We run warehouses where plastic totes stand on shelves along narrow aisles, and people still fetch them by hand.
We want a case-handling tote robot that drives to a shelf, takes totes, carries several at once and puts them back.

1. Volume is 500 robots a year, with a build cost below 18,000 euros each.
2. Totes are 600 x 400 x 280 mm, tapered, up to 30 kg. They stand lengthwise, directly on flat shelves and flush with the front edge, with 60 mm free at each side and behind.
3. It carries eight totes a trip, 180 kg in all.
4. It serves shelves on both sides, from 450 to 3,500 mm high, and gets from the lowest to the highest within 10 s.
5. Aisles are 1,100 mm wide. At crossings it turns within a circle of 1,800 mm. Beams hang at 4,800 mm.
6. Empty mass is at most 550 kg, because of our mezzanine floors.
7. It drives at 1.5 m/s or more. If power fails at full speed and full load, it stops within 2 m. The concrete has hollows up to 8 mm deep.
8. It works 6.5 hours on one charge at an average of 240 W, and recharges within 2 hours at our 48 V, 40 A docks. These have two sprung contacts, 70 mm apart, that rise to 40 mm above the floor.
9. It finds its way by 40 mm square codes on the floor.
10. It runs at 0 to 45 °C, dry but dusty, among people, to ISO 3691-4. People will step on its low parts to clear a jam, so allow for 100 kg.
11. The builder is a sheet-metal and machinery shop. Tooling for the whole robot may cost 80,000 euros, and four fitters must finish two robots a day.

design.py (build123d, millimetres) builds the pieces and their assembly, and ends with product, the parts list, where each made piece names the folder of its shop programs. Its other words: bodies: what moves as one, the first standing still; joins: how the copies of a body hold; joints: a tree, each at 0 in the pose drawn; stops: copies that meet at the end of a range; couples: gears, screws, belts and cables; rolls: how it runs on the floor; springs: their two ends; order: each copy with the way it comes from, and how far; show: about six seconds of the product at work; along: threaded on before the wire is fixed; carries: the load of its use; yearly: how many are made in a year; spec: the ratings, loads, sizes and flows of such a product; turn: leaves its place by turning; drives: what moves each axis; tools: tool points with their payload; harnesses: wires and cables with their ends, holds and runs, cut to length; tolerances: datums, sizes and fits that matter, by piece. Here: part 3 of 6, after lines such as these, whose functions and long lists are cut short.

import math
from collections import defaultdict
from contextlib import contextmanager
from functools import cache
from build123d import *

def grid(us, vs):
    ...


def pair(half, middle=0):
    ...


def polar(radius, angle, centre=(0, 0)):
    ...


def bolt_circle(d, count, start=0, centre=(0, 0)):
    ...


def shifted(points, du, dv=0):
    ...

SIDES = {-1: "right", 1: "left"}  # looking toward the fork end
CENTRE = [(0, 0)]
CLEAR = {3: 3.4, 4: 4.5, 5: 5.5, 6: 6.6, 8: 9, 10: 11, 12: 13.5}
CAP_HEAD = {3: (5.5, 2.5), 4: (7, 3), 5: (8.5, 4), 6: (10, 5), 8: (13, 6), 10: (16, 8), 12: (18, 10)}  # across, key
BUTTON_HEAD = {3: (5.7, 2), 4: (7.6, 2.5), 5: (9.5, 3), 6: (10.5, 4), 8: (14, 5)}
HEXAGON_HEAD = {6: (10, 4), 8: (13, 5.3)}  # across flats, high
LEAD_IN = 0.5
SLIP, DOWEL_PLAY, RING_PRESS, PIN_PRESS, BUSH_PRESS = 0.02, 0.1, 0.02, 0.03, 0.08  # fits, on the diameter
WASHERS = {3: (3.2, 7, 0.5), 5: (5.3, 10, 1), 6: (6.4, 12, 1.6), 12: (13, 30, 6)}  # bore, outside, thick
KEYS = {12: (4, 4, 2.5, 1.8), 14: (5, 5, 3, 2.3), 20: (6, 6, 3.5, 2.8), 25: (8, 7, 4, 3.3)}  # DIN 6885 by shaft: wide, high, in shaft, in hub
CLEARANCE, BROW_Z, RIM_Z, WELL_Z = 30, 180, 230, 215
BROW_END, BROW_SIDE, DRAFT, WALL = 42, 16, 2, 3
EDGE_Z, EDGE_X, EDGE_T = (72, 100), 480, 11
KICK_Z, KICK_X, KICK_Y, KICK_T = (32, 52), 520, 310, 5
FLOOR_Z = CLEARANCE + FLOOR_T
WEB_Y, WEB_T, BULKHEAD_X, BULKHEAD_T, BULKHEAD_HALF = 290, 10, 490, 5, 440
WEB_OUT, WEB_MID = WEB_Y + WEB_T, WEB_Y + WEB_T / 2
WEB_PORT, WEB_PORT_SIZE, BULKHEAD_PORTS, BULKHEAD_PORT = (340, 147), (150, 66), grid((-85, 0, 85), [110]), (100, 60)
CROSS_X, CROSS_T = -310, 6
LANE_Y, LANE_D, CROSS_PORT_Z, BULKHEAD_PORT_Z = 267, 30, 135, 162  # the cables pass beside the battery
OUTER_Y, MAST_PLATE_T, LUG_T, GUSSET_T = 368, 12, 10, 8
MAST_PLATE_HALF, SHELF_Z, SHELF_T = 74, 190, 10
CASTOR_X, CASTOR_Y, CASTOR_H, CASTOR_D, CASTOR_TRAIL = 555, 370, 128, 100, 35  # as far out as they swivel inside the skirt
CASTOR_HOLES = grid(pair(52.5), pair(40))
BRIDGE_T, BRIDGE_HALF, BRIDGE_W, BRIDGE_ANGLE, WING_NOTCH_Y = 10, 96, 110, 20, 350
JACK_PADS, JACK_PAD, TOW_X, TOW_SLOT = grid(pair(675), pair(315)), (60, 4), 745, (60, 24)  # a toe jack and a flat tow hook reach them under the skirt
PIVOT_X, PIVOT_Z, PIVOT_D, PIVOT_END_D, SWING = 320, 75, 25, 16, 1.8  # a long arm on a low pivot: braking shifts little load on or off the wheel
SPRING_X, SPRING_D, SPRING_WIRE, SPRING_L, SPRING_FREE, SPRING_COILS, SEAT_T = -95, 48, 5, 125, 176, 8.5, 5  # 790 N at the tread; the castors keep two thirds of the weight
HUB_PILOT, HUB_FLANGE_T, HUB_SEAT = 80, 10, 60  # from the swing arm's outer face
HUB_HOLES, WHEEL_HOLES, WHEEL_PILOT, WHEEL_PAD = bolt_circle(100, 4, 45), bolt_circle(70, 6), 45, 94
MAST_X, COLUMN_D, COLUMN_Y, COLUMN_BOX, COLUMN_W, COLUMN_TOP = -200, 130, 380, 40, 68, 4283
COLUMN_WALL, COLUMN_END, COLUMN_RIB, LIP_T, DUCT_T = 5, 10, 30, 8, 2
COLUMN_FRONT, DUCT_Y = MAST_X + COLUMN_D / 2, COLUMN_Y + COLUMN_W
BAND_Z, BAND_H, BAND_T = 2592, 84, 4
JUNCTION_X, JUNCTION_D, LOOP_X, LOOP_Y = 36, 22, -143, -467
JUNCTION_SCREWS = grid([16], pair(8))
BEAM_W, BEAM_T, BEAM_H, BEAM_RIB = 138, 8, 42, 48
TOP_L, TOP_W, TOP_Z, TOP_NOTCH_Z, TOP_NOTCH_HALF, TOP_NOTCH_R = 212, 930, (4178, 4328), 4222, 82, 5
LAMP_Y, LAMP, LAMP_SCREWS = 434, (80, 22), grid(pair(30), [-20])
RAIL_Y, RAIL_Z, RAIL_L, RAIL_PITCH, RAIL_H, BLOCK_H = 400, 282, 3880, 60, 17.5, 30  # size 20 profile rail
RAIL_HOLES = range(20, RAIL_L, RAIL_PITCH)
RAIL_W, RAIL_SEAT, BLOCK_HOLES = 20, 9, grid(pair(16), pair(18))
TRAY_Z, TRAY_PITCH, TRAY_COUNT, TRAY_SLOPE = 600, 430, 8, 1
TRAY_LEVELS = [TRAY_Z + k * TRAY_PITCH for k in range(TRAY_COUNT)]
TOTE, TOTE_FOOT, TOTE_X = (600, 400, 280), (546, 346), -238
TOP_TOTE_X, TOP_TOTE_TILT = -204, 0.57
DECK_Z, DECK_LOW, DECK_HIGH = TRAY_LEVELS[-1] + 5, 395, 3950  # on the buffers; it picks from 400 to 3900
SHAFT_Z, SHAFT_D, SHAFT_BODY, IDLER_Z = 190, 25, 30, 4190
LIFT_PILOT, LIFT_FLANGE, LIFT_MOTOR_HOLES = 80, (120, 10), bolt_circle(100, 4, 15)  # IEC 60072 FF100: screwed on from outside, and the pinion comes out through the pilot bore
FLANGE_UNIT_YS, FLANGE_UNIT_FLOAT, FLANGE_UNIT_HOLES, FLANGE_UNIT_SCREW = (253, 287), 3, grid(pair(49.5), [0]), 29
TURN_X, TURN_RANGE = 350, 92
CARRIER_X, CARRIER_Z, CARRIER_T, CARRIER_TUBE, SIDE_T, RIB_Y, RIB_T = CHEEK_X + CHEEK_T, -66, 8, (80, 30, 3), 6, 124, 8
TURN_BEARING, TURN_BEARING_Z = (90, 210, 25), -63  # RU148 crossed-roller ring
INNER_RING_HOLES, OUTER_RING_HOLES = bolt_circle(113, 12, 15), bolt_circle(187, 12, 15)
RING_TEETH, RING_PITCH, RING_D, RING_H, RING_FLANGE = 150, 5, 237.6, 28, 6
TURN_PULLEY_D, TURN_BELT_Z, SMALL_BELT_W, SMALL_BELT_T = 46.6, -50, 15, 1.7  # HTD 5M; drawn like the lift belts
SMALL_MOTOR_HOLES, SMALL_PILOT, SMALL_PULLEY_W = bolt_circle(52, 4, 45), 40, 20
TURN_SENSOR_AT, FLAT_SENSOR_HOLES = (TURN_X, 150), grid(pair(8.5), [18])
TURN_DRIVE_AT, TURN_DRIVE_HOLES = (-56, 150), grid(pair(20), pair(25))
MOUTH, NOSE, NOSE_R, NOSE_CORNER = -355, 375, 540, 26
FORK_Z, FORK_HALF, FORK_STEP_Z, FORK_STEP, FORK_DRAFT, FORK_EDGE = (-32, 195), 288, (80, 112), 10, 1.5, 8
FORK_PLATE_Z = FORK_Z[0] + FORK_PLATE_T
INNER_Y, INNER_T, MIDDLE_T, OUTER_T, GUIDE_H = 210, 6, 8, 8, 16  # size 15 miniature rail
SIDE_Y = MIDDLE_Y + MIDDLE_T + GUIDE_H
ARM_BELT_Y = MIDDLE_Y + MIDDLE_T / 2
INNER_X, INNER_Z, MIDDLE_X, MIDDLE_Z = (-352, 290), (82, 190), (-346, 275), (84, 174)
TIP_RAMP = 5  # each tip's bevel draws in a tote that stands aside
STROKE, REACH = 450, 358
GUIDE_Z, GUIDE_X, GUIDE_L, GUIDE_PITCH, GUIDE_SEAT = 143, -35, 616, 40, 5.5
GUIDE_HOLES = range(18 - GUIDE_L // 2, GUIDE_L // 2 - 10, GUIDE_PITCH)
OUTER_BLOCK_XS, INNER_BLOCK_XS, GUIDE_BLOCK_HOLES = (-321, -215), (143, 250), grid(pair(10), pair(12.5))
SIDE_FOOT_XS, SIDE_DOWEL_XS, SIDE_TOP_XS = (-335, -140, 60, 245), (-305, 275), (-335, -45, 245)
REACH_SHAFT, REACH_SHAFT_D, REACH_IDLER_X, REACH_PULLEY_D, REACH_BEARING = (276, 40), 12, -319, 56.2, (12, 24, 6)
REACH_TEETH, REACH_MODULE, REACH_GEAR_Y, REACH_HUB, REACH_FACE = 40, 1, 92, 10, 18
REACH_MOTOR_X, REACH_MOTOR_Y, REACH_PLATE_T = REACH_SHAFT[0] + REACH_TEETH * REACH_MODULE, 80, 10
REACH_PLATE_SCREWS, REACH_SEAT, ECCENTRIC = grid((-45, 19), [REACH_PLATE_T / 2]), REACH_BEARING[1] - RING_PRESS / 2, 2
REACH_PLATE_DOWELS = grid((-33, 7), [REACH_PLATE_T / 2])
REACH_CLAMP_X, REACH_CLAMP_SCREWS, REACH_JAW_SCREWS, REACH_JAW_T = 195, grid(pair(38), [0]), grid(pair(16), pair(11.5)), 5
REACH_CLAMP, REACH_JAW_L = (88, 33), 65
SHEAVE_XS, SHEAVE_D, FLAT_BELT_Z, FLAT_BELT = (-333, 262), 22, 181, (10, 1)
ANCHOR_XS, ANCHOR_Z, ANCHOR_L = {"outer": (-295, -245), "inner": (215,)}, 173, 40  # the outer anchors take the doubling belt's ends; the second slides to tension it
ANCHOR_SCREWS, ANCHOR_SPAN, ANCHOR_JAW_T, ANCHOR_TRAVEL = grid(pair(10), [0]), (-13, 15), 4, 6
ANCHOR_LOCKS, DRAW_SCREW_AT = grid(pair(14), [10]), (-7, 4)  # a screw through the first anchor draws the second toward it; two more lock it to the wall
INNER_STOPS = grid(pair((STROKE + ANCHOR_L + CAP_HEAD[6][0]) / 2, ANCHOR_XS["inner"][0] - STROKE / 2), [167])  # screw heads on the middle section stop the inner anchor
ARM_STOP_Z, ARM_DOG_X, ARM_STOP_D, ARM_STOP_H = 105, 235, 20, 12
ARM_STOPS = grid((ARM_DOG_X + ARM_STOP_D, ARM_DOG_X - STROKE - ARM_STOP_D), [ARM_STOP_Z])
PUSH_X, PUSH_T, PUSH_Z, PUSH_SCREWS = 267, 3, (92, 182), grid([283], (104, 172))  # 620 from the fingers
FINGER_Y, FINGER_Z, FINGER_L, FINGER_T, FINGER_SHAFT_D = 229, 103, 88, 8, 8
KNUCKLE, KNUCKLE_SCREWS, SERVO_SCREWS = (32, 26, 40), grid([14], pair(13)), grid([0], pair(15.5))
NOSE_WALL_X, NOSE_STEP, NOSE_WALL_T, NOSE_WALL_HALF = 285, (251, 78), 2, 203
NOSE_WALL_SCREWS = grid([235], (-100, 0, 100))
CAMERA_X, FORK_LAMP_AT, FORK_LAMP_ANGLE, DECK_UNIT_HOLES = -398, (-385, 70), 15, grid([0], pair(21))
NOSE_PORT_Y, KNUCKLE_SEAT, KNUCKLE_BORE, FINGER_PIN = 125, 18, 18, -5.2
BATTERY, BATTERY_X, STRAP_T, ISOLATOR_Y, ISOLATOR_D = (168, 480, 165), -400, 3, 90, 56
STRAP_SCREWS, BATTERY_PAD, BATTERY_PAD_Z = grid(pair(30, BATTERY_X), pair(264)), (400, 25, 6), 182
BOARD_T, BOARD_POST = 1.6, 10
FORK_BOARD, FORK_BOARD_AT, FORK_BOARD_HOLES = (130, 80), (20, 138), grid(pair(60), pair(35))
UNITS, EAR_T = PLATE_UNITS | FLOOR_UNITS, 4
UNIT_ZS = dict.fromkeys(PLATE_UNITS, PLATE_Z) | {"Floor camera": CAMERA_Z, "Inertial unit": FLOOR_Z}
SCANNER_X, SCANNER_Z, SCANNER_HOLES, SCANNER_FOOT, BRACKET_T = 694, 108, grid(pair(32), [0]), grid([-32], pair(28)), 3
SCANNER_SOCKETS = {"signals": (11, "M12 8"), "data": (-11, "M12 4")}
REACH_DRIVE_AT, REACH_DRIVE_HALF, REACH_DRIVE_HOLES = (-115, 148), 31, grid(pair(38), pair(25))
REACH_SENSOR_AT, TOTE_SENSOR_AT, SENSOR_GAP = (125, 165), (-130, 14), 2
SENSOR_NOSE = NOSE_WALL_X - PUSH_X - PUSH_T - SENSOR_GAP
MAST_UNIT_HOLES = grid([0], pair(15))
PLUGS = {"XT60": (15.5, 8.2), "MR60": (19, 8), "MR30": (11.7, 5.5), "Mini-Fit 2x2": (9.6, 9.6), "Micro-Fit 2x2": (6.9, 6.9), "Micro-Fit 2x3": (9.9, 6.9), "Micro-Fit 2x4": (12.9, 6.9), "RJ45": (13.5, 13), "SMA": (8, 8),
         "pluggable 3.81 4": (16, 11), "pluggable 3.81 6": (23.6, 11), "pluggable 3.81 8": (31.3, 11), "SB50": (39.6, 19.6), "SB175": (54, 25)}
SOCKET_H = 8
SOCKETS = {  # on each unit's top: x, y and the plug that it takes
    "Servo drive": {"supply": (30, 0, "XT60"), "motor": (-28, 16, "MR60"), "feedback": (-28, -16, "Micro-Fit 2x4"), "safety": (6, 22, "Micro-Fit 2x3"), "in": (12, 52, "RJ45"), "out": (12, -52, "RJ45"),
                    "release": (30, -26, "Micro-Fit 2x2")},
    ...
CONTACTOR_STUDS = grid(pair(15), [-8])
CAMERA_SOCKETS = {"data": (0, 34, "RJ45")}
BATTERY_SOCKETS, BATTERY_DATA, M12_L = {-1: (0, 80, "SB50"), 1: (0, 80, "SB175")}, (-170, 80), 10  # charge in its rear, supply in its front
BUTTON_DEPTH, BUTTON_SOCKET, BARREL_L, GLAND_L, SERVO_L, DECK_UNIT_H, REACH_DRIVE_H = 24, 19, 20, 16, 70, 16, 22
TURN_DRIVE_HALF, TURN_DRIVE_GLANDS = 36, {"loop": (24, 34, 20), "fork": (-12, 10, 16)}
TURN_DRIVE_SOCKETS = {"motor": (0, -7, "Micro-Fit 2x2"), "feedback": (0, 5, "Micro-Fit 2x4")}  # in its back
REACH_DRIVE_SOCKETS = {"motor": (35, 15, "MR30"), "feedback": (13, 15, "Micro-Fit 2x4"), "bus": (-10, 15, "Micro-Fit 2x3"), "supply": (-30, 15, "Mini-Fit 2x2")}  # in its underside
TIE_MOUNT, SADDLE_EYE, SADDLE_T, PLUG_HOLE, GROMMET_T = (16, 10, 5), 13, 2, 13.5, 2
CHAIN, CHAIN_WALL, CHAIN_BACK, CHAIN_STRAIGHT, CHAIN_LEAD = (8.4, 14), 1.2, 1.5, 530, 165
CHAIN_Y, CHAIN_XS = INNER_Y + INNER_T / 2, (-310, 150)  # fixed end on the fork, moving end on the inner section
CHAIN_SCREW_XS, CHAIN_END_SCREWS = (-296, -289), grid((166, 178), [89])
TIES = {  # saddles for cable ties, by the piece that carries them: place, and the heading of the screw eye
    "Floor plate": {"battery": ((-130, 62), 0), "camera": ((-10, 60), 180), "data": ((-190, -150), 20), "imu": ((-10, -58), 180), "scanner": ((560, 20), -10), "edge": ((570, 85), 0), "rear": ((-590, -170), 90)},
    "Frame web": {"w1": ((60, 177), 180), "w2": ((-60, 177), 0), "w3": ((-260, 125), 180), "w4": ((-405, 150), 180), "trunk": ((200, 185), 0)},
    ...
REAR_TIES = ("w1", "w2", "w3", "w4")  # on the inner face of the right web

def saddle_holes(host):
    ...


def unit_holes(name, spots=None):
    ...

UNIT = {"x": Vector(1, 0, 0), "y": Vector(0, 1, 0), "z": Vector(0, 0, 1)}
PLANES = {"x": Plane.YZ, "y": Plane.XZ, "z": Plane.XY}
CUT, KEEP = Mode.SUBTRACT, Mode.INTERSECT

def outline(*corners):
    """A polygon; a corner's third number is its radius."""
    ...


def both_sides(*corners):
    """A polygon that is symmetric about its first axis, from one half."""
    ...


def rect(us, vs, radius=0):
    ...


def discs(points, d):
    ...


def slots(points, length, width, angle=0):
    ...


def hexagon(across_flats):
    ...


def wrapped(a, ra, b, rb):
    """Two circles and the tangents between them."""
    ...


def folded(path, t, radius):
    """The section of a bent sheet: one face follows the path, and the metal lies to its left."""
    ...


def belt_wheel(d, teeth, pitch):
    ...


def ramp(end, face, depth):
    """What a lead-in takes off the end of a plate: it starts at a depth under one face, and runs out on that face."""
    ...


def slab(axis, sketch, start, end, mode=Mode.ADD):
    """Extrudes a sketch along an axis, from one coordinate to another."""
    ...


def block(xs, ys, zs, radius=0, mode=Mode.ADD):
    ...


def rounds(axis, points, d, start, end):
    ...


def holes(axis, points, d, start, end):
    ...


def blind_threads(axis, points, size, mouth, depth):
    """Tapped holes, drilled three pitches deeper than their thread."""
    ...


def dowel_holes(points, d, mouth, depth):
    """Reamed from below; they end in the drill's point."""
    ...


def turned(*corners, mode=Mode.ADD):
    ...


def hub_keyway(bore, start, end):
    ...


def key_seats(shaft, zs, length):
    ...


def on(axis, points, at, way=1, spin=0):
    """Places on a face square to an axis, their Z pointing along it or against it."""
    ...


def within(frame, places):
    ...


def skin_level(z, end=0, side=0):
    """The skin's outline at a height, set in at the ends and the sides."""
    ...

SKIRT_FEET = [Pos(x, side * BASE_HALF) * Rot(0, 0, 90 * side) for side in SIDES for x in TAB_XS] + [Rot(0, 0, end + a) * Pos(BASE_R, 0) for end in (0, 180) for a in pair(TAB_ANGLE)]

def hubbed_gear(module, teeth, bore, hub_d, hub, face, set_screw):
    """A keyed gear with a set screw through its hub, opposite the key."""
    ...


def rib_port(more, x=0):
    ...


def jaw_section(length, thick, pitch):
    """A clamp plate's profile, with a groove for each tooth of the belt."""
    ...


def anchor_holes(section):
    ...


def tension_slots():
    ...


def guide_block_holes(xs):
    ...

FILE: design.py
@cache
def make_outer_section():
    top, through = FORK_Z[1] - WALL, pair(OUTER_T / 2)
    with BuildPart() as p:
        slab("y", outline((MOUTH, FORK_PLATE_Z), (295, FORK_PLATE_Z), (295, 62), (274, 84), (274, top), (MOUTH, top)), *through)
        slab("y", slots(grid((-160, 110), [36]), 220, 56), *through, CUT)
        holes("y", [REACH_SHAFT], REACH_SEAT, *through)
        holes("y", [(REACH_IDLER_X, REACH_SHAFT[1] + ECCENTRIC)], 8, *through)
        holes("y", guide_block_holes(OUTER_BLOCK_XS), CLEAR[3], *through)
        holes("y", ARM_STOPS, CLEAR[8], *through)
        holes("y", anchor_holes("outer")[:2], CLEAR[3], *through)
        slab("y", tension_slots(), *through, CUT)
        slab("y", slots([(ANCHOR_XS["outer"][1], ANCHOR_Z)], 28 + ANCHOR_TRAVEL, 8), *through, CUT)  # the heads of the sliding anchor's clamp screws run free in it
        dowel_holes(grid(SIDE_DOWEL_XS, [0]), 4 - PIN_PRESS, FORK_PLATE_Z, 10)
        blind_threads("z", grid(SIDE_FOOT_XS, [0]), 5, FORK_PLATE_Z, 10)
        blind_threads("z", grid(SIDE_TOP_XS, [0]), 4, top, -11)
    return p.part


@cache
def make_middle_section():
    (tip, tail), (low, high), through = MIDDLE_X, MIDDLE_Z, pair(MIDDLE_T / 2)
    with BuildPart() as p:
        slab("y", outline((tip, 127), (-205, 127, 8), (-190, low), (tail, low), (tail, high), (tip, high)), *through)  # the finger's drive lies in the notch
        holes("y", [(GUIDE_X + way * x, GUIDE_Z) for x in GUIDE_HOLES for way in (-1, 1)], 3, *through)
        holes("y", [(ARM_DOG_X, ARM_STOP_Z)], CLEAR[8], *through)
        holes("y", INNER_STOPS, 6, *through)
        blind_threads("z", grid(SHEAVE_XS, [0]), 4, high, -9)
        blind_threads("z", shifted(REACH_CLAMP_SCREWS, REACH_CLAMP_X), 4, low, 9)
    return p.part


def inner_section(*bevelled):
    """The plate, with its tip bevelled for the side on which it stands."""
    through = pair(INNER_T / 2)
    with BuildPart() as p:
        slab("y", rect(INNER_X, INNER_Z, 3), *through)
        for side in bevelled:
            slab("z", ramp(INNER_X[0], -side * INNER_T / 2, -side * TIP_RAMP), *INNER_Z, CUT)
        holes("y", guide_block_holes(INNER_BLOCK_XS), CLEAR[3], *through)
        holes("y", anchor_holes("inner"), CLEAR[3], *through)
        holes("y", PUSH_SCREWS, 4, *through)
        holes("y", CHAIN_END_SCREWS, 3, *through)
        holes("y", shifted(KNUCKLE_SCREWS, INNER_X[0], FINGER_Z), CLEAR[4], *through)
        holes("y", saddle_holes("Inner section"), 4, *through)
    return p.part


@cache
def make_right_inner_section():
    return inner_section(-1)


@cache
def make_left_inner_section():
    return inner_section(1)


@cache
def make_push_bar():
    with BuildPart() as p:
        slab("z", folded([(INNER_X[1], INNER_Y), (PUSH_X, INNER_Y), (PUSH_X, -INNER_Y), (INNER_X[1], -INNER_Y)], PUSH_T, 3), *PUSH_Z)
        holes("y", PUSH_SCREWS, CLEAR[4], *pair(INNER_Y))
        for s in SIDES:  # room for the screws of the rail blocks
            block((PUSH_X, INNER_X[1]), (s * (INNER_Y - 10), s * INNER_Y), pair(18, GUIDE_Z), mode=CUT)
    return p.part


REACH_BELT_BACK = REACH_SHAFT[1] + REACH_PULLEY_D / 2 + SMALL_BELT_T


@cache
def make_reach_belt_clamp():
    """Hangs under the middle section; Z points down."""
    high = MIDDLE_Z[0] - REACH_BELT_BACK
    with BuildPart() as p:
        block(pair(REACH_CLAMP[0] / 2), pair(REACH_CLAMP[1] / 2), (0, high + SMALL_BELT_T))
        block(pair(REACH_CLAMP[0]), pair(SMALL_BELT_W / 2 + 0.5), (high, high + SMALL_BELT_T), mode=CUT)
        with Locations(*[(x, y, high) for x, y in REACH_CLAMP_SCREWS]):
            CounterBoreHole(CLEAR[4] / 2, 3.75, 5)
        blind_threads("z", REACH_JAW_SCREWS, 3, high + SMALL_BELT_T, -8)
    return p.part


@cache
def make_reach_clamp_plate():
    with BuildPart() as p:
        slab("y", jaw_section(REACH_JAW_L, REACH_JAW_T, RING_PITCH), *pair(REACH_CLAMP[1] / 2))
        holes("z", REACH_JAW_SCREWS, CLEAR[3], 0, REACH_JAW_T)
    return p.part


ANCHOR_H = GUIDE_H + MIDDLE_T / 2 - SHEAVE_D / 2


def anchor_section():
    """The plate rocks on the heel, so that its screws squeeze the belt."""
    heel, toe = ANCHOR_SPAN
    return outline((heel, 0), (toe, 0), (toe, ANCHOR_H - FLAT_BELT[1]), (heel + 2, ANCHOR_H - FLAT_BELT[1]), (heel + 2, ANCHOR_H), (heel, ANCHOR_H))


def anchor_body():
    slab("x", anchor_section(), *pair(ANCHOR_L / 2))
    holes("z", ANCHOR_SCREWS, CLEAR[3], 0, ANCHOR_H)


@cache
def make_belt_anchor():
    with BuildPart() as p:
        anchor_body()
        holes("x", [DRAW_SCREW_AT], CLEAR[4], *pair(ANCHOR_L))
    return p.part


@cache
def make_sliding_anchor():
    """Tapped at both ends, so that it serves either arm."""
    with BuildPart() as p:
        anchor_body()
        holes("z", ANCHOR_LOCKS, 3, 0, ANCHOR_H)
        for way in (-1, 1):
            blind_threads("x", [DRAW_SCREW_AT], 4, way * ANCHOR_L / 2, -way * 14)
    return p.part


@cache
def make_anchor_plate():
    with BuildPart() as p:
        block(pair(ANCHOR_L / 2), ANCHOR_SPAN, (0, ANCHOR_JAW_T), 2)
        holes("z", ANCHOR_SCREWS, 3, 0, ANCHOR_JAW_T)
    return p.part


REACH_KEY_YS, REACH_KEY_L = (-ARM_BELT_Y, REACH_GEAR_Y + 14, ARM_BELT_Y), 16


@cache
def make_reach_shaft():
    end, d = SIDE_Y + OUTER_T - 2, REACH_SHAFT_D - SLIP
    with BuildPart() as p:
        turned((0, -end), (d, -end, LEAD_IN), (d, end, LEAD_IN), (0, end))
        key_seats(REACH_SHAFT_D, REACH_KEY_YS, REACH_KEY_L)
    return p.part


@cache
def make_reach_gear():
    return hubbed_gear(REACH_MODULE, REACH_TEETH, REACH_SHAFT_D, 28, REACH_HUB, REACH_FACE, 5)


@cache
def make_reach_pinion():
    return hubbed_gear(REACH_MODULE, REACH_TEETH, 14, 30, REACH_HUB, REACH_FACE, 5)


@cache
def make_reach_motor_plate():
    """Carries the reducer, and the cross shaft beside its gear."""
    x, z = REACH_SHAFT[0] - REACH_MOTOR_X, REACH_SHAFT[1]
    with BuildPart() as p:
        slab("y", outline((x - 19, FORK_PLATE_Z), (30, FORK_PLATE_Z), (30, z + 30, 8), (x - 19, z + 30, 8)), 0, REACH_PLATE_T)
        holes("y", [(x, z)], REACH_SEAT, 0, REACH_PLATE_T)
        holes("y", [(0, z)], SMALL_PILOT, 0, REACH_PLATE_T)
        holes("y", shifted(SMALL_MOTOR_HOLES, 0, z), CLEAR[5], 0, REACH_PLATE_T)
        blind_threads("z", REACH_PLATE_SCREWS, 5, FORK_PLATE_Z, 10)
        dowel_holes(REACH_PLATE_DOWELS, 4 - PIN_PRESS, FORK_PLATE_Z, 10)
    return p.part


@cache
def make_nose_wall():
    x, z = NOSE_STEP
    with BuildPart() as p:
        slab("y", folded([(NOSE_WALL_X, FORK_Z[1] - 6), (NOSE_WALL_X, z), (x, z), (x, FORK_PLATE_Z + NOSE_WALL_T), (x - 26, FORK_PLATE_Z + NOSE_WALL_T)], NOSE_WALL_T, 2), *pair(NOSE_WALL_HALF))
        for s in SIDES:
            block((0, NOSE_WALL_X), (s * NOSE_PORT_Y, s * NOSE_WALL_HALF), (FORK_PLATE_Z, 0), mode=CUT)  # the cables come up from under the deck here
        holes("z", NOSE_WALL_SCREWS, CLEAR[4], FORK_PLATE_Z, 0)
        holes("x", shifted(FORK_BOARD_HOLES, *FORK_BOARD_AT) + shifted(REACH_DRIVE_HOLES, *REACH_DRIVE_AT), CLEAR[3], NOSE_WALL_X, NOSE)
        holes("x", [REACH_SENSOR_AT], 12.3, NOSE_WALL_X, NOSE)
        holes("x", [TOTE_SENSOR_AT], 12.3, x, x + NOSE_WALL_T)
    return p.part


@cache
def make_finger_housing():
    """Along Z from its front face; X points away from the inner section."""
    length, wide, high = KNUCKLE
    with BuildPart() as p:
        block(pair(wide / 2), pair(high / 2), (0, length))
        holes("z", CENTRE, 10, 0, length)
        holes("z", CENTRE, KNUCKLE_BORE, KNUCKLE_SEAT, length)
        blind_threads("z", SERVO_SCREWS, 3, length, -8)
        blind_threads("x", [(y, z) for z, y in KNUCKLE_SCREWS], 4, -wide / 2, 8)
    return p.part


COLLAR_Z = (KNUCKLE_SEAT + 1, KNUCKLE_SEAT + 12)
FINGER_SHAFT = [(0, -FINGER_T - 2), (FINGER_SHAFT_D - 0.04, -FINGER_T - 2, LEAD_IN), (FINGER_SHAFT_D - 0.04, COLLAR_Z[0]), (15, COLLAR_Z[0]), (15, COLLAR_Z[1], LEAD_IN), (0, COLLAR_Z[1])]


@cache
def make_finger_shaft():
    """Its collar bears on the rear bush and takes the pull of the tote."""
    with BuildPart() as p:
        turned(*FINGER_SHAFT)
        revolve(Plane.XZ * outline((0, COLLAR_Z[0] - 0.2), (0.1, COLLAR_Z[0] - 0.2), (3, COLLAR_Z[0] + 1.6), (3, COLLAR_Z[1]), (0, COLLAR_Z[1])), Axis.Z, mode=CUT)
        holes("x", [(0, COLLAR_Z[0] + 7)], 3, 0, 10)
        holes("x", [(0, FINGER_PIN)], 3, -10, 10)
    return p.part


@cache
def make_finger():
    with BuildPart() as p:
        slab("z", wrapped((0, 0), 10, (0, FINGER_L - 10), 10), *pair(FINGER_T / 2))
        holes("z", CENTRE, FINGER_SHAFT_D, *pair(FINGER_T))
        holes("x", CENTRE, 3 - PIN_PRESS, -12, 12)
    return p.part


# ---------------------------------------------------------------- standard parts


def screw_shank(d, length):
    turned((0, -length), (d, -length, min(0.12 * d, 0.6)), (d, 0), (0, 0))


@cache
def make_cap_screw(d, length):
    across, key = CAP_HEAD[d]
    with BuildPart() as p:
        screw_shank(d, length)
        turned((0, 0), (across, 0), (across, d, d / 10), (0, d))
        slab("z", hexagon(key), 0.45 * d, d, CUT)
    return p.part


@cache
def make_button_screw(d, length):
    across, key = BUTTON_HEAD[d]
    with BuildPart() as p:
        screw_shank(d, length)
        turned((0, 0), (across, 0), (across, 0.08 * d), (0.9 * across, 0.22 * d), (1.3 * key, 0.55 * d), (0, 0.55 * d))
        slab("z", hexagon(key), 0.2 * d, d, CUT)
    return p.part


@cache
def make_countersunk_screw(d, length):
    with BuildPart() as p:
        screw_shank(d, length)
        turned((0, -0.62 * d), (d, -0.62 * d), (2.24 * d, 0), (0, 0))
        slab("z", hexagon(BUTTON_HEAD[d][1]), -0.44 * d, 0, CUT)
    return p.part


@cache
def make_set_screw(d, length):
    with BuildPart() as p:
        screw_shank(d, length)
        slab("z", hexagon(d / 2), -0.39 * length, 0, CUT)
    return p.part


@cache
def make_hexagon_screw(d, length):
    across, high = HEXAGON_HEAD[d]
    with BuildPart() as p:
        screw_shank(d, length)
        slab("z", hexagon(across), 0, high)
    return p.part


@cache
def make_lock_nut():
    with BuildPart() as p:
        slab("z", hexagon(13), 0, 6.8)
        holes("z", CENTRE, 8, 0, 6.8)
    return p.part


@cache
def make_dowel(d, length):
    with BuildPart() as p:
        turned((0, 0), (d, 0, d / 10), (d, length, d / 10), (0, length))
    return p.part


@cache
def make_key(shaft, length):
    wide, high, _, _ = KEYS[shaft]
    with BuildPart() as p:
        slab("x", slots(CENTRE, length, wide, 90), 0, high)
    return p.part


@cache
def make_sleeve(bore, d, length):
    with BuildPart() as p:
        turned((bore, 0), (d, 0), (d, length), (bore, length))
    return p.part


def make_suspension_spring():
    return make_sleeve(SPRING_D - 2 * SPRING_WIRE, SPRING_D, SPRING_L)


@cache
def make_standoff():
    with BuildPart() as p:
        slab("z", hexagon(5.5), 0, BOARD_POST)
        holes("z", CENTRE, 3, 0, BOARD_POST)
    return p.part

@cache
def make_circlip(groove, d, t):
    with BuildPart() as p:
        turned((groove, 0), (d, 0), (d, t), (groove, t))
        block((0, d), pair(2), (0, t), mode=CUT)
    return p.part


@cache
def make_bush(bore, d, length, flange, t):
    with BuildPart() as p:
        turned((bore, -length), (d, -length, 0.3), (d, 0), (flange, 0), (flange, t), (bore, t))
    return p.part


@cache
def make_buffer(d, high, thread):
    with BuildPart() as p:
        turned((0, 0), (d, 0), (d, high, d / 12), (0, high))
        holes("z", CENTRE, thread, 0, 2 * thread)
    return p.part


@cache
def make_inner_ring(bore, d, wide):
    return make_sleeve(bore, bore + 0.32 * (d - bore), wide)


@cache
def make_outer_ring(bore, d, wide, flange=0):
    """With its seals, which lie a little below its faces."""
    lip, land = bore + 0.32 * (d - bore) + 0.1, d - 0.26 * (d - bore)
    with BuildPart() as p:
        turned((lip, 0.6), (land, 0.6), (land, 0), (d, 0, 0.3), (d, wide, 0.3), (land, wide), (land, wide - 0.6), (lip, wide - 0.6))
        if flange:
            turned((land, wide - flange), (d + 2.5, wide - flange), (d + 2.5, wide), (land, wide))
    return p.part


@cache
def make_flange_unit():
    """UCFL205."""
    with BuildPart() as p:
        for ear in FLANGE_UNIT_HOLES:
            slab("z", wrapped((0, 0), 34, ear, 15.5), 0, 13)
        turned((0, 13), (66, 13), (66, 27, 3), (0, 27))
        holes("z", CENTRE, 33.7, 0, 27)
        holes("z", CENTRE, 46, 0, 4)
        holes("z", FLANGE_UNIT_HOLES, 16, 0, 13)
    return p.part


@cache
def make_flange_unit_ring():
    with BuildPart() as p:
        add(make_sleeve(SHAFT_D, 33.6, FLANGE_UNIT_YS[1] - FLANGE_UNIT_YS[0]))
        holes("x", [(0, FLANGE_UNIT_SCREW)], 5, -SHAFT_D, 0)
    return p.part


@cache
def make_turn_bearing_ring(bore, d, outer):
    with BuildPart() as p:
        turned((bore, 0, 1), (d, 0, 1), (d, TURN_BEARING[2], 1), (bore, TURN_BEARING[2], 1))
        holes("z", OUTER_RING_HOLES if outer else INNER_RING_HOLES, 8, 0, TURN_BEARING[2])
    return p.part


def rail_section(wide, high, waist, play=0):
    """A profile rail, its base on the first axis; the block's balls run in the waist."""
    half, (low, top) = wide / 2 + play, (0.35 * high, 0.75 * high)
    corners = [(half, 0), (half, low), (half - waist, low + waist), (half - waist, top - waist), (half, top), (half, high + play)]
    return outline(*corners, *[(-u, v) for u, v in corners[::-1]])


@cache
def make_lift_rail():
    with BuildPart() as p:
        slab("y", rail_section(RAIL_W, RAIL_H, 2.5), 0, RAIL_L)
        holes("z", grid([0], RAIL_HOLES), 6, 0, RAIL_H)
        holes("z", grid([0], RAIL_HOLES), 9.5, RAIL_SEAT, RAIL_H)
    return p.part


@cache
def make_lift_block():
    with BuildPart() as p:
        block(pair(22), pair(25), (4.6, BLOCK_H))
        block(pair(21), pair(38.5), (5, BLOCK_H - 1), 2)
        slab("y", rail_section(RAIL_W, RAIL_H, 2.5, 0.03), -40, 40, CUT)
        holes("z", BLOCK_HOLES, 5, BLOCK_H - 6, BLOCK_H)
    return p.part


@cache
def make_arm_rail():
    with BuildPart() as p:
        slab("x", rail_section(15, 10, 1.5), *pair(GUIDE_L / 2))
        holes("z", grid(GUIDE_HOLES, [0]), 3.5, 0, 10)
        holes("z", grid(GUIDE_HOLES, [0]), 6, GUIDE_SEAT, 10)
    return p.part


@cache
def make_arm_block():
    with BuildPart() as p:
        block(pair(13.5), pair(16), (4, GUIDE_H))
        block(pair(21), pair(15.5), (4.2, GUIDE_H - 0.5), 1)
        slab("x", rail_section(15, 10, 1.5, 0.03), -25, 25, CUT)
        holes("z", GUIDE_BLOCK_HOLES, 3, GUIDE_H - 4, GUIDE_H)
    return p.part


@cache
def make_belt(a, da, b, db, wide, t):
    with BuildPart() as p:
        slab("z", wrapped(a, da / 2 + t, b, db / 2 + t), *pair(wide / 2))
        slab("z", wrapped(a, da / 2, b, db / 2), *pair(wide / 2), CUT)
    return p.part


def flanged_wheel(d, wide, rim, teeth):
    slab("z", belt_wheel(d, teeth, RING_PITCH) if teeth else discs(CENTRE, d), *pair(wide / 2))
    for way in (-1, 1):
        rounds("z", CENTRE, d + 2 * rim, way * wide / 2, way * wide * 0.44)


@cache
def make_small_pulley(d, teeth, bore, hub):
    with BuildPart() as p:
        flanged_wheel(d, SMALL_PULLEY_W, 2.9, teeth)
        rounds("z", CENTRE, 20, 0, hub)
        holes("z", CENTRE, bore, -SMALL_PULLEY_W, hub)
        hub_keyway(bore, -SMALL_PULLEY_W, hub)
        holes("x", CENTRE, 5, -d, 0)
    return p.part


@cache
def make_idler_wheel(d, wide, rim, teeth, bore):
    with BuildPart() as p:
        flanged_wheel(d, wide, rim, teeth)
        holes("z", CENTRE, bore + 0.1, -wide, wide)
        holes("z", CENTRE, bore + 4.1, *pair(wide / 4 + 0.05))
    return p.part


@cache
def make_idler_stud(screw, bore, wide, below, above, eccentric=0):
    """The bearings' inner rings on their sleeve; an eccentric one is turned by its hexagon to tension the belt."""
    with BuildPart() as p:
        rounds("z", CENTRE, bore, -below, above)
        rounds("z", CENTRE, bore + 4, *pair(wide / 4))
        if eccentric:
            slab("z", hexagon(22), -below, -wide / 2 - 2)
        holes("z", [(0, eccentric)], screw + 0.2, -below, above)
    return p.part


# ---------------------------------------------------------------- bought units

# Servo gearmotors: motor flange, reducer length, whole length, output pilot, screw holes and their thread, shaft and its length
GEARMOTORS = {"Wheel": (80, 100, 250, HUB_PILOT, HUB_HOLES, 6, 20, 43), "Lift": (80, 80, 240, LIFT_PILOT, LIFT_MOTOR_HOLES, 6, 20, 43),
              "Turn": (60, 75, 200, SMALL_PILOT, SMALL_MOTOR_HOLES, 5, 14, 36), "Reach": (60, 75, 200, SMALL_PILOT, SMALL_MOTOR_HOLES, 5, 14, 36)}
LEAD_BOSSES = {"motor": 55, "feedback": 18}  # from a motor's rear end
PLANETARY_RATIOS = {"Wheel": 16, "Lift": 10, "Turn": 25, "Reach": 16}
ROTORS = {"Wheel": (44, 52), "Lift": (44, 70), "Turn": (32, 26), "Reach": (32, 52)}  # across and along the magnets
ROTOR_SHAFT, AIR_GAP = 12, 0.5


def rotor_profile(kind, play=0, gap=0):
    """From the encoder cap to the reducer's output carrier; the planetary stages are drawn without their wheels"""
    (_, reducer, length), (across, stack) = GEARMOTORS[kind][:3], ROTORS[kind]
    shaft, magnets, rear, front, tip = ROTOR_SHAFT + 2 * play, across + 2 * gap, 32 - length - play, -reducer - 20, -30.05 + play
    return (0, rear), (shaft, rear), (shaft, front - stack - play), (magnets, front - stack - play), (magnets, front + play), (shaft, front + play), (shaft, tip), (0, tip)


@cache
def make_gearmotor(kind):
    size, reducer, length, pilot, tapped, thread, shaft, _ = GEARMOTORS[kind]
    half, corner = size / 2, size / 2 - size / 7
    with BuildPart() as p:
        rounds("z", CENTRE, size - 1, 20 - reducer, 0)
        if kind == "Wheel":
            block(pair(45), pair(45), (-14, 0), 8)
        rounds("z", CENTRE, pilot - 0.04, 0, 3)
        block(pair(half), pair(half), (-reducer - 8, 20 - reducer), 5)
        slab("z", both_sides((-half, corner), (-corner, half), (corner, half), (half, corner)), 32 - length, -reducer)
        block(pair(half - 2), pair(half - 2), (-length, 32 - length), 14)  # encoder cap
        rounds("x", [(0, z - length) for z in LEAD_BOSSES.values()], 16, 0, half + 6)
        holes("z", CENTRE, shaft + 5.1, -30, 3)
        holes("z", CENTRE, shaft + 15.1, -30, -20)
        turned(*rotor_profile(kind, 0.05, AIR_GAP), mode=CUT)
        if kind == "Lift":
            turned((size - 2, -LIFT_FLANGE[1]), (LIFT_FLANGE[0], -LIFT_FLANGE[1], 1), (LIFT_FLANGE[0], 0), (size - 2, 0))
        holes("z", tapped, CLEAR[thread] if kind == "Lift" else thread, -12, 0)
    return p.part


@cache
def make_gearmotor_rotor(kind):
    with BuildPart() as p:
        turned(*rotor_profile(kind))
    return p.part


@cache
def make_gearmotor_shaft(kind):
    shaft, length = GEARMOTORS[kind][6:]
    wide, high, deep, _ = KEYS[shaft]
    with BuildPart() as p:
        turned((0, -29.95), (shaft + 15, -29.95), (shaft + 15, -20.05), (shaft + 5, -20.05), (shaft + 5, 4), (shaft, 4), (shaft, length, LEAD_IN), (0, length))
        slab("x", slots([(0, length / 2 + 5)], length - 14, wide, 90), 0, shaft / 2 - deep + high)
    return p.part


@cache
def make_finger_servo():
    with BuildPart() as p:
        block(pair(12), pair(19.5), (0, 3), 4)
        turned((0, 3), (22, 3), (22, 30), (21, 30), (21, SERVO_L, 1), (0, SERVO_L))
        holes("z", SERVO_SCREWS, CLEAR[3], 0, 3)
        holes("z", CENTRE, 6.1, 0, 12)
    return p.part


@cache
def make_finger_servo_shaft():
    with BuildPart() as p:
        rounds("z", CENTRE, 6, -10, 11.95)
        block((2.5, 4), pair(4), (-10, -1), mode=CUT)
    return p.part


@cache
def make_castor_plate():
    with BuildPart() as p:
        block(pair(67), pair(55), (-6, 0), 10)
        rounds("z", CENTRE, 84, -15, -6)
        holes("z", CENTRE, 30.1, -15, -2)
        holes("z", CASTOR_HOLES, CLEAR[10], -6, 0)
    return p.part


CASTOR_AXLE = (-CASTOR_TRAIL, CASTOR_D / 2 - CASTOR_H)


@cache
def make_castor_fork():
    with BuildPart() as p:
        rounds("z", CENTRE, 84, -24, -15.05)
        rounds("z", CENTRE, 30, -16, -2.05)
        for side in SIDES:
            slab("y", outline((-32, -22), (30, -22), (CASTOR_AXLE[0] + 10, CASTOR_AXLE[1] - 14, 8), (CASTOR_AXLE[0] - 17, CASTOR_AXLE[1] - 14, 8)), side * 21, side * 26)
        rounds("y", [CASTOR_AXLE], 12, -29, 29)
    return p.part


@cache
def make_castor_wheel():
    with BuildPart() as p:
        turned((12.1, -20.9), (30, -20.9), (30, -17), (CASTOR_D, -17, 3), (CASTOR_D, 17, 3), (30, 17), (30, 20.9), (12.1, 20.9))
    return p.part


def skirt_strip(zs, start, t):
    """A rubber strip that lies round one end of the skirt."""
    low, high = zs
    with BuildPart() as p:
        loft([skin_level(z, -out, -0.85 * out) for z, out in ((low, t / 2), (low + 4, t), (high - 4, t), (high, t / 2))], ruled=True)
        loft([skin_level(low - 1), skin_level(high + 1)], ruled=True, mode=CUT)
        split(bisect_by=Plane.YZ.offset(start))
    return p.part


@cache
def make_safety_edge():
    return skirt_strip(EDGE_Z, EDGE_X, EDGE_T)


@cache
def make_kick_strip(side):
    """It lies round one corner."""
    return split(skirt_strip(KICK_Z, KICK_X, KICK_T), Plane((0, side * KICK_Y, 0), z_dir=(0, side, 0)))


@cache
def make_boxed_unit(name):
    (length, width, high), _ = UNITS[name]
    with BuildPart() as p:
        block(pair(length / 2), pair(width / 2), (0, high), 4)
        block(pair(length / 2), pair(width / 2 + 13), (0, EAR_T), 4)
        holes("z", unit_holes(name, CENTRE), CLEAR[4], 0, EAR_T)
        for x, y, plug in SOCKETS[name].values():
            along, across = PLUGS[plug]
            block(pair(along / 2 + 1.5, x), pair(across / 2 + 1.5, y), (high, high + SOCKET_H))
            block(pair(along / 2 + 0.2, x), pair(across / 2 + 0.2, y), (high + SOCKET_H - 2, high + SOCKET_H), mode=CUT)
        if name == "Contactor":
            rounds("z", CONTACTOR_STUDS, 15, high, high + SOCKET_H)
            rounds("z", CONTACTOR_STUDS, 6, high, high + SOCKET_H + 12)
        if name == "Floor camera":
            rounds("z", CENTRE, 40, -5, 0)
            socket_pockets("x", CAMERA_SOCKETS, length / 2 - 2, length / 2)
    return p.part


@cache
def make_battery():
    length, width, high = BATTERY
    with BuildPart() as p:
        block(pair(length / 2), pair(width / 2), (0, high), 6)
        chamfer(p.edges().group_by(Axis.Z)[-1], 2)
        block(pair(45), pair(20, 170), (high - 14, high), 10, CUT)  # grips
        block(pair(45), pair(20, -170), (high - 14, high), 10, CUT)
        for way, port in BATTERY_SOCKETS.items():
            socket_pockets("x", {way: port}, way * (length / 2 - 2), way * length / 2)
        holes("x", [BATTERY_DATA], 18, length / 2 - M12_L, length / 2)
        rounds("x", [BATTERY_DATA], 12, length / 2 - M12_L, length / 2)  # sunk M12 socket of its management board
        holes("z", [(0, ISOLATOR_Y)], ISOLATOR_D, high - 14, high)
        slab("z", slots([(0, ISOLATOR_Y)], 44, 12), high - 14, high - 2)  # isolator
    return p.part


@cache
def make_battery_pad():
    with BuildPart() as p:
        Box(*BATTERY_PAD, align=(Align.CENTER, Align.CENTER, Align.MIN))
    return p.part


@cache
def make_isolator_cap():
    d = ISOLATOR_D
    with BuildPart() as p:
        turned((0, 0), (d - 6, 0), (d - 6, -WALL - 2), (d + 1.6, -WALL - 2, 1.5), (d + 1.6, -WALL), (d, -WALL), (d, 0), (d + 8, 0), (d + 8, 2), (0, 2))
        block((-d / 2 - 14, -d / 2), pair(7), (0.5, 2), 3)  # pull tab
    return p.part


def edge_strip(opening, plate):
    """It lines an opening in a plate that lies on Z = 0; opening(more) is its outline, so much wider all round."""
    slab("z", opening(0), 0, plate)
    for zs in ((-GROMMET_T, 0), (plate, plate + GROMMET_T)):
        slab("z", opening(GROMMET_T), *zs)
    slab("z", opening(-GROMMET_T), -GROMMET_T, plate + GROMMET_T, CUT)


@cache
def make_bulkhead_edge_strip():
    with BuildPart() as p:
        edge_strip(lambda more: slots(CENTRE, *[size + 2 * more for size in BULKHEAD_PORT], 90), BULKHEAD_T)
    return p.part


@cache
def make_rib_edge_strip():
    with BuildPart() as p:
        edge_strip(rib_port, RIB_T)
        split(bisect_by=Plane.XZ)
    return p.part


@cache
def make_grommet(hole, plate):
    """It lines a hole in a plate that lies on Z = 0; its bore is rounded at both ends."""
    bore, lip, (low, high) = hole / 2 - GROMMET_T, hole / 2 + GROMMET_T, (-GROMMET_T, plate + GROMMET_T)
    with BuildPart() as p:
        revolve(Plane.XZ * outline((bore, low, GROMMET_T), (lip, low), (lip, 0), (hole / 2, 0), (hole / 2, plate), (lip, plate), (lip, high), (bore, high, GROMMET_T)), Axis.Z)
    return p.part


@cache
def make_tie_mount():
    length, wide, high = TIE_MOUNT
    with BuildPart() as p:
        block(pair(length / 2), pair(wide / 2), (0, high))
        block(pair(3), pair(wide), (1.5, 3.5), mode=CUT)
    return p.part


@cache
def make_tie_saddle():
    length, wide, _ = TIE_MOUNT
    with BuildPart() as p:
        add(make_tie_mount())
        block((length / 2, SADDLE_EYE + wide / 2), pair(wide / 2), (0, SADDLE_T))
        holes("z", [(SADDLE_EYE, 0)], CLEAR[4], 0, SADDLE_T)
    return p.part


CHAIN_R = (INNER_Z[0] - FORK_PLATE_Z - CHAIN[1]) / 2
CHAIN_BEND_X = (sum(CHAIN_XS) + CHAIN_STRAIGHT) / 2 - REACH + CHAIN_R


@cache
def make_energy_chain():
    (wide, high), fixed, moving = CHAIN, CHAIN_XS[0], CHAIN_XS[1] - 2 * REACH
    radius, far = CHAIN_R - 0.1, CHAIN_BEND_X + high / 2
    run = lambda inset: folded([(fixed + 10, FORK_PLATE_Z + inset), (far - inset, FORK_PLATE_Z + inset), (far - inset, INNER_Z[0] - inset), (moving + CHAIN_LEAD, INNER_Z[0] - inset)], high - 2 * inset, radius - high / 2 + inset)
    with BuildPart() as p:
        slab("y", run(0), *pair(wide / 2))
        slab("y", run(CHAIN_BACK), *pair(wide / 2 - CHAIN_WALL), CUT)
        block((fixed, CHAIN_SCREW_XS[1] + 4), pair(wide / 2 - CHAIN_WALL), (FORK_PLATE_Z + 3, 0), mode=CUT)
        holes("z", grid(CHAIN_SCREW_XS, [0]), CLEAR[3], FORK_PLATE_Z, 0)
    return p.part


@cache
def make_energy_chain_end():
    (wide, high), moving, top = CHAIN, CHAIN_XS[1], INNER_Z[0]
    with BuildPart() as p:
        block((moving + 8, moving + CHAIN_LEAD), pair(wide / 2), (top - high, top))
        block((moving, moving + CHAIN_LEAD), pair(wide / 2 - CHAIN_WALL), (top - high + CHAIN_BACK, top - CHAIN_BACK), mode=CUT)
        for s in SIDES:  # the bracket straddles the inner section
            block((moving + 10, moving + 34), (s * INNER_T / 2, s * wide / 2), (top, top + 13))
        holes("y", CHAIN_END_SCREWS, CLEAR[3], -wide, wide)
        add(Pos(moving, 0, top) * Rot(180, 0, 0) * make_tie_mount())
    return p.part


def socket_pockets(axis, sockets, start, end):
    for u, v, plug in sockets.values():
        slab(axis, rect(pair(PLUGS[plug][0] / 2 + 0.2, u), pair(PLUGS[plug][1] / 2 + 0.2, v)), start, end, CUT)


@cache
def make_laser_scanner():
    with BuildPart() as p:
        block((0, 80), pair(40), (-20, 28), 5)
        with Locations((42, 0, 28)):
            Cone(30, 35, 28, align=(Align.CENTER, Align.CENTER, Align.MIN))
        rounds("z", [(42, 0)], 72, 56, 62)
        rounds("x", [(y, 0) for y, _ in SCANNER_SOCKETS.values()], 12, -M12_L, 0)
        holes("x", SCANNER_HOLES, 5, 0, 10)
    return p.part


@cache
def make_stop_button():
    with BuildPart() as p:
        turned((0, -BUTTON_DEPTH), (22, -BUTTON_DEPTH), (22, 0), (30, 0), (30, 6, 1), (20, 6), (20, 14), (38, 14, 1), (38, 27, 5), (0, 27))
    return p.part


@cache
def make_panel_button():
    with BuildPart() as p:
        turned((0, -BUTTON_DEPTH), (22, -BUTTON_DEPTH), (22, 0), (27, 0), (27, 3, 1), (19, 3), (19, 2), (0, 2))
    return p.part


@cache
def make_release_socket():
    with BuildPart() as p:
        add(make_barrel_sensor())
        turned((0, 2), (12, 2), (12, 8, 1), (0, 8))  # cap
    return p.part


@cache
def make_sounder():
    with BuildPart() as p:
        turned((0, -BUTTON_DEPTH), (22, -BUTTON_DEPTH), (22, 0), (27, 0), (27, 4, 1), (0, 4))
        holes("z", bolt_circle(12, 6), 2.5, 1, 4)
    return p.part


@cache
def make_status_lamp():
    with BuildPart() as p:
        slab("z", slots(CENTRE, *LAMP), 0, TOP_Z[1] + 2 - COLUMN_TOP - BEAM_T)
        block(pair(37), (-26, 0), (0, EAR_T), 4)
        holes("z", LAMP_SCREWS, CLEAR[4], 0, EAR_T)
    return p.part


@cache
def make_mast_unit(high):
    """An aerial or a limit sensor, its lead going through its base."""
    with BuildPart() as p:
        block(pair(11), pair(22), (0, high), 4)
        holes("z", MAST_UNIT_HOLES, CLEAR[4], 0, high)
        holes("z", MAST_UNIT_HOLES, 8.5, EAR_T, high)
    return p.part


@cache
def make_loop_junction():
    x, z = LOOP_X - MAST_X - JUNCTION_X, -LOOP_Y - DUCT_Y - DUCT_T - BAND_T
    with BuildPart() as p:
        slab("z", outline((-13, 14, 3), (-13, -14, 3), (x - 13, -14), (x - 13, -26, 3), (x + 13, -26, 3), (x + 13, 14, 8)), 0, 2 * z)
        block((-26, 0), pair(14), (0, EAR_T), 3)
        rounds("z", CENTRE, JUNCTION_D, -30, 0)
        rounds("y", [(x, z)], 20, -BAND_H / 2 - GLAND_L, -20)
        holes("z", shifted(JUNCTION_SCREWS, -JUNCTION_X), CLEAR[4], 0, EAR_T)
    return p.part


@cache
def make_turn_drive():
    with BuildPart() as p:
        block(pair(27), pair(TURN_DRIVE_HALF), (0, 48), 4)
        for x, z, d in TURN_DRIVE_GLANDS.values():
            rounds("y", [(x, z)], d, -TURN_DRIVE_HALF - GLAND_L, 0)
        holes("z", TURN_DRIVE_HOLES, 5, 0, 9)
        socket_pockets("z", TURN_DRIVE_SOCKETS, 0, 2)
    return p.part


@cache
def make_reach_drive():
    with BuildPart() as p:
        block(pair(44), pair(REACH_DRIVE_HALF), (0, REACH_DRIVE_H), 3)
        holes("z", REACH_DRIVE_HOLES, 3, 0, 6)
        socket_pockets("y", REACH_DRIVE_SOCKETS, -REACH_DRIVE_HALF, 2 - REACH_DRIVE_HALF)
    return p.part


@cache
def make_deck_unit(lens):
    """The fork's camera or one of its lamps: it lies under the deck and looks along -X."""
    with BuildPart() as p:
        block(pair(14), pair(16), (0, DECK_UNIT_H), 2)
        block(pair(6), pair(26), (0, EAR_T), 2)
        holes("x", [(0, DECK_UNIT_H / 2)], lens, -14, -13)
        holes("z", DECK_UNIT_HOLES, CLEAR[3], 0, EAR_T)
    return p.part


@cache
def make_flat_sensor():
    with BuildPart() as p:
        block(pair(12), (-10, 24), (0, 6), 2)
        holes("z", FLAT_SENSOR_HOLES, CLEAR[3], 0, 6)
    return p.part


@cache
def make_barrel_sensor():
    with BuildPart() as p:
        rounds("z", CENTRE, 12, -BARREL_L, 0)
        slab("z", hexagon(15), 0, 2)
    return p.part


@cache
def make_home_sensor():
    with BuildPart() as p:
        rounds("z", CENTRE, 12, -BARREL_L, SENSOR_NOSE)
    return p.part


@cache
def make_tote():
    (length, width, high), rim = TOTE, 14
    level = lambda z, inset: Pos(0, 0, z) * rect(*[pair(foot / 2 + (top / 2 - rim - foot / 2) * z / high - inset) for foot, top in zip(TOTE_FOOT, TOTE)], 18 - inset)
    with BuildPart() as p:
        loft([level(0, 0), level(high, 0)], ruled=True)
        for z in (high - 3, high - 26):
            block(pair(length / 2), pair(width / 2), (z, z + 3), 24)
        for y in (-160, -145, 145, 160):
            block(pair(length / 2), pair(1.5, y), (40, high))  # the fingers and the push bar bear on these ribs
        loft([level(3, 2.5), level(high, 2.5)], ruled=True, mode=CUT)
        slab("x", slots([(0, high - 56)], 120, 34), -length, length, CUT)
    return p.part


# ---------------------------------------------------------------- where each copy stands, in the order of assembly

PLACES, BODIES, JOINS, BENCHES = defaultdict(list), defaultdict(list), [], [[]]
SCREWS = {"Cap": "ISO4762", "Button": "ISO7380", "Countersunk": "ISO10642", "Set": "ISO4026", "Hexagon": "ISO4017"}
X, Y, Z = UNIT.values()


def triple(v):
    return [round(c, 4) + 0 for c in Vector(v)]


def facing(place):
    return place.z_axis.direction


def up(z):
    return Pos(0, 0, z)


def copy_of(piece, place, body):
    PLACES[piece].append(place)
    BODIES[body].append(name := f"{piece}-{len(PLACES[piece])}")
    return name


def step(names, way, travel, **more):
    """way is where the copies come from, or a list of moves from their place outward."""
    move = {} if "in_place" in more else {"path": [triple(v) for v in way]} if isinstance(way, list) else {"from": triple(way), "travel": travel}
    BENCHES[-1].append({"put": names, **move, **more})


def put(piece, places, body="base", way=None, travel=80, join=None, **more):
    """Copies of a piece, each coming in along its own Z unless a way is given; gives the last one's name."""
    by_way = defaultdict(list)
    for place in places if isinstance(places, list) else [places]:
        by_way[None if way else tuple(triple(facing(place)))].append(name := copy_of(piece, place, body))
        if join:
            JOINS.append([name, *join])
    for own_way, names in by_way.items():
        step(names, way or own_way, travel, **more)
    return name


def put_unit(parts, place, way=None, travel=80):
    """The parts of one bought unit, as (piece, body) or (piece, body, offset), in one step."""
    names = [copy_of(piece, place * offset[0] if offset else place, body) for piece, body, *offset in parts]
    step(names, way or facing(place), travel)
    return names


ROTOR_HINGES = []


def put_gearmotor(kind, body, output, place, way=None, turn=Location()):
    """Case, rotor and output shaft of one bought gearmotor."""
    _, rotor, shaft = put_unit([(f"{kind} gearmotor", body), (f"{kind} gearmotor rotor", f"{output} rotor"), (f"{kind} gearmotor shaft", output, turn)], place, way)
    ROTOR_HINGES.append((kind, body, output, place * up(-GEARMOTORS[kind][1]), [rotor, shaft]))


def screw(kind, d, length, places, body="base", way=None, clear=10, washer=False, dry=False):
    """Screws come with a patch of thread lock; those that pass through ABS or carry current are dry."""
    if washer:
        put(f"Washer M{d}", places, body, travel=20)
        places = [place * up(WASHERS[d][2]) for place in places]
    return put(f"{kind} screw M{d}x{length}" + ("" if dry else ", thread lock"), places, body, way, length + clear)


@contextmanager
def bench(name, way, travel=100):
    """What is put inside is built aside, and then goes in as one."""
    BENCHES.append([])
    yield
    steps = BENCHES.pop()
    BENCHES[-1].append({"group": name, "steps": steps})
    step([f"@{name}"], way, travel)


def put_bearing(name, place, pressed_into, outer_body, inner_body, way, travel=80):
    outer, inner = put_unit([(f"{name} outer ring", outer_body), (f"{name} inner ring", inner_body)], place, way, travel)
    if pressed_into:
        JOINS.append([outer, pressed_into, "press"])
    return inner


def put_key(piece, shaft, d, z, body, way=None):
    put(piece, shaft * Pos(d / 2 - KEYS[d][2], 0, z), body, way or shaft.x_axis.direction, 20)


def put_set_screw(hub, bore, body):
    screw("Set", 5, 6, within(hub, on("x", CENTRE, -bore / 2 - 6, -1)), body)


def put_panel_part(piece, place, thickness, nut="Panel nut M22", body="base"):
    put(piece, place, body)
    put(nut, place * up(-thickness) * Rot(180, 0, 0), body, travel=30)


def put_boxed(name):
    for spot in UNITS[name][1]:
        put(name, Pos(*spot, UNIT_ZS[name]), travel=200)
    screw("Button", 4, 10, on("z", unit_holes(name), UNIT_ZS[name] + EAR_T))


def put_board(piece, place, mounting_holes, sheet, body):
    """A board on standoffs, screwed from both sides."""
    put("Standoff", within(place, on("z", mounting_holes, 0)), body)
    screw("Button", 3, sheet + 4, within(place, on("z", mounting_holes, -sheet, -1)), body)
    put(piece, place * up(BOARD_POST), body)
    screw("Button", 3, 6, within(place, on("z", mounting_holes, BOARD_POST + BOARD_T)), body)


SADDLES = {}


def put_saddles(host, axis, at, way=1, frame=Location(), body="base", only=(), side=0):
    """Screws a piece's tie saddles to one of its faces."""
    plane, places = PLANES[axis], []
    for name in only or TIES[host]:
        point, heading = TIES[host][name]
        places.append(frame * Plane(plane.from_local_coords(point) + UNIT[axis] * at, plane.from_local_coords(polar(1, heading)), UNIT[axis] * way).location)
        SADDLES[name, side] = (f"Tie saddle-{len(PLACES['Tie saddle']) + len(places)}", places[-1])
    put("Tie saddle", places, body, travel=260)
    screw("Button", 4, 8, [place * Pos(SADDLE_EYE, 0, SADDLE_T) for place in places], body)


ENDS = (Location(), Rot(0, 0, 180))
CARRIAGE, FORK = up(DECK_Z), Pos(TURN_X, 0, DECK_Z)
MIDDLE, INNER = FORK * Pos(-REACH, 0, 0), FORK * Pos(-2 * REACH, 0, 0)
TRAYS = [Pos(MAST_X, 0, z) * Rot(0, -TRAY_SLOPE, 0) for z in TRAY_LEVELS]
TOP_TOTE = TRAYS[-1] * Pos(TOP_TOTE_X - TOTE_FOOT[0] / 2, 0) * Rot(0, -TOP_TOTE_TILT, 0) * Pos(TOTE_FOOT[0] / 2, 0)
CASTORS = dict(enumerate(grid(pair(CASTOR_X), pair(CASTOR_Y)), 1))


def along_skirt(x, y):
    """The turn of a castor's bridge and plate."""
    return Rot(0, 0, math.copysign(BRIDGE_ANGLE, -x * y))


def weld_frame():
    weld = (put("Floor plate", up(CLEARANCE)), "weld")
    put("Cross member", Pos(CROSS_X, 0, 0), join=weld)
    for s in SIDES:
        web = put("Frame web", Pos(0, s * WEB_MID, 0), travel=200, join=weld)
        JOINS.append(["Cross member-1", web, "weld"])
        gussets = [put("Mast gusset", Pos(x, 0, 0) * ENDS[s < 0], travel=260, join=(web, "weld")) for x in pair(MAST_PLATE_HALF - GUSSET_T / 2, MAST_X)]
        plate = put("Mast plate", Pos(MAST_X, s * (OUTER_Y + MAST_PLATE_T / 2), 0) * ENDS[s < 0], travel=200, join=weld)
        JOINS.extend([plate, gusset, "weld"] for gusset in gussets)
        put("Spring shelf", Pos(0, 0, SHELF_Z + SHELF_T / 2) * Rot(90 - 90 * s, 0, 0), way=Z, join=(web, "weld"))
        put("Pivot lug", Pos(PIVOT_X, s * (OUTER_Y + LUG_T / 2), 0), join=weld)
    bridges = [put("Castor bridge", Pos(spot) * along_skirt(*spot), join=weld) for spot in CASTORS.values()]
    for end, under in zip(ENDS, (bridges[2:], bridges[:2])):
        bulkhead = put("Bulkhead", end, travel=200, join=weld)
        JOINS.extend([bulkhead, f"Frame web-{k}", "weld"] for k in (1, 2))
        JOINS.extend([bulkhead, bridge, "weld"] for bridge in under)
    put("Skirt tab", SKIRT_FEET, join=weld)
    put("Jack pad", on("z", JACK_PADS, CLEARANCE, -1), join=weld)
    put_saddles("Floor plate", "z", FLOOR_Z)
    put_saddles("Frame web", "y", -WEB_Y, only=REAR_TIES)
    put("Cross member grommet", on("x", [(-LANE_Y, CROSS_PORT_Z)], CROSS_X), way=-X, travel=20, join=("Cross member-1", "snap"))
    put("Bulkhead grommet", on("x", [(-LANE_Y, BULKHEAD_PORT_Z)], -BULKHEAD_X, -1), way=X, travel=20, join=("Bulkhead-2", "snap"))
    put("Bulkhead edge strip", on("x", BULKHEAD_PORTS[1:], BULKHEAD_X), way=-X, travel=20, join=("Bulkhead-1", "snap"))
    for s in SIDES:
        put_saddles("Frame web", "y", s * WEB_OUT, s, only=["trunk"], side=s)
        put_saddles("Spring shelf", "z", s * SHELF_T / 2, s, up(SHELF_Z + SHELF_T / 2) * Rot(90 - 90 * s, 0, 0), side=s)
    put_saddles("Bulkhead", "x", BULKHEAD_X + BULKHEAD_T)


def fit_castors():
    for k, spot in CASTORS.items():
        put_unit([("Castor plate", "base", along_skirt(*spot)), ("Castor fork", f"castor fork {k}"), ("Castor wheel", f"castor wheel {k}", on("y", [CASTOR_AXLE], 0)[0])], Pos(*spot, CASTOR_H), -Z, 140)
        for place in within(Pos(spot) * along_skirt(*spot), on("z", CASTOR_HOLES, CASTOR_H - 6, -1)):
            screw("Cap", 10, 16, place, way=[Z * -17, Y * math.copysign(8, place.position.Y - spot[1]), Z * -100])
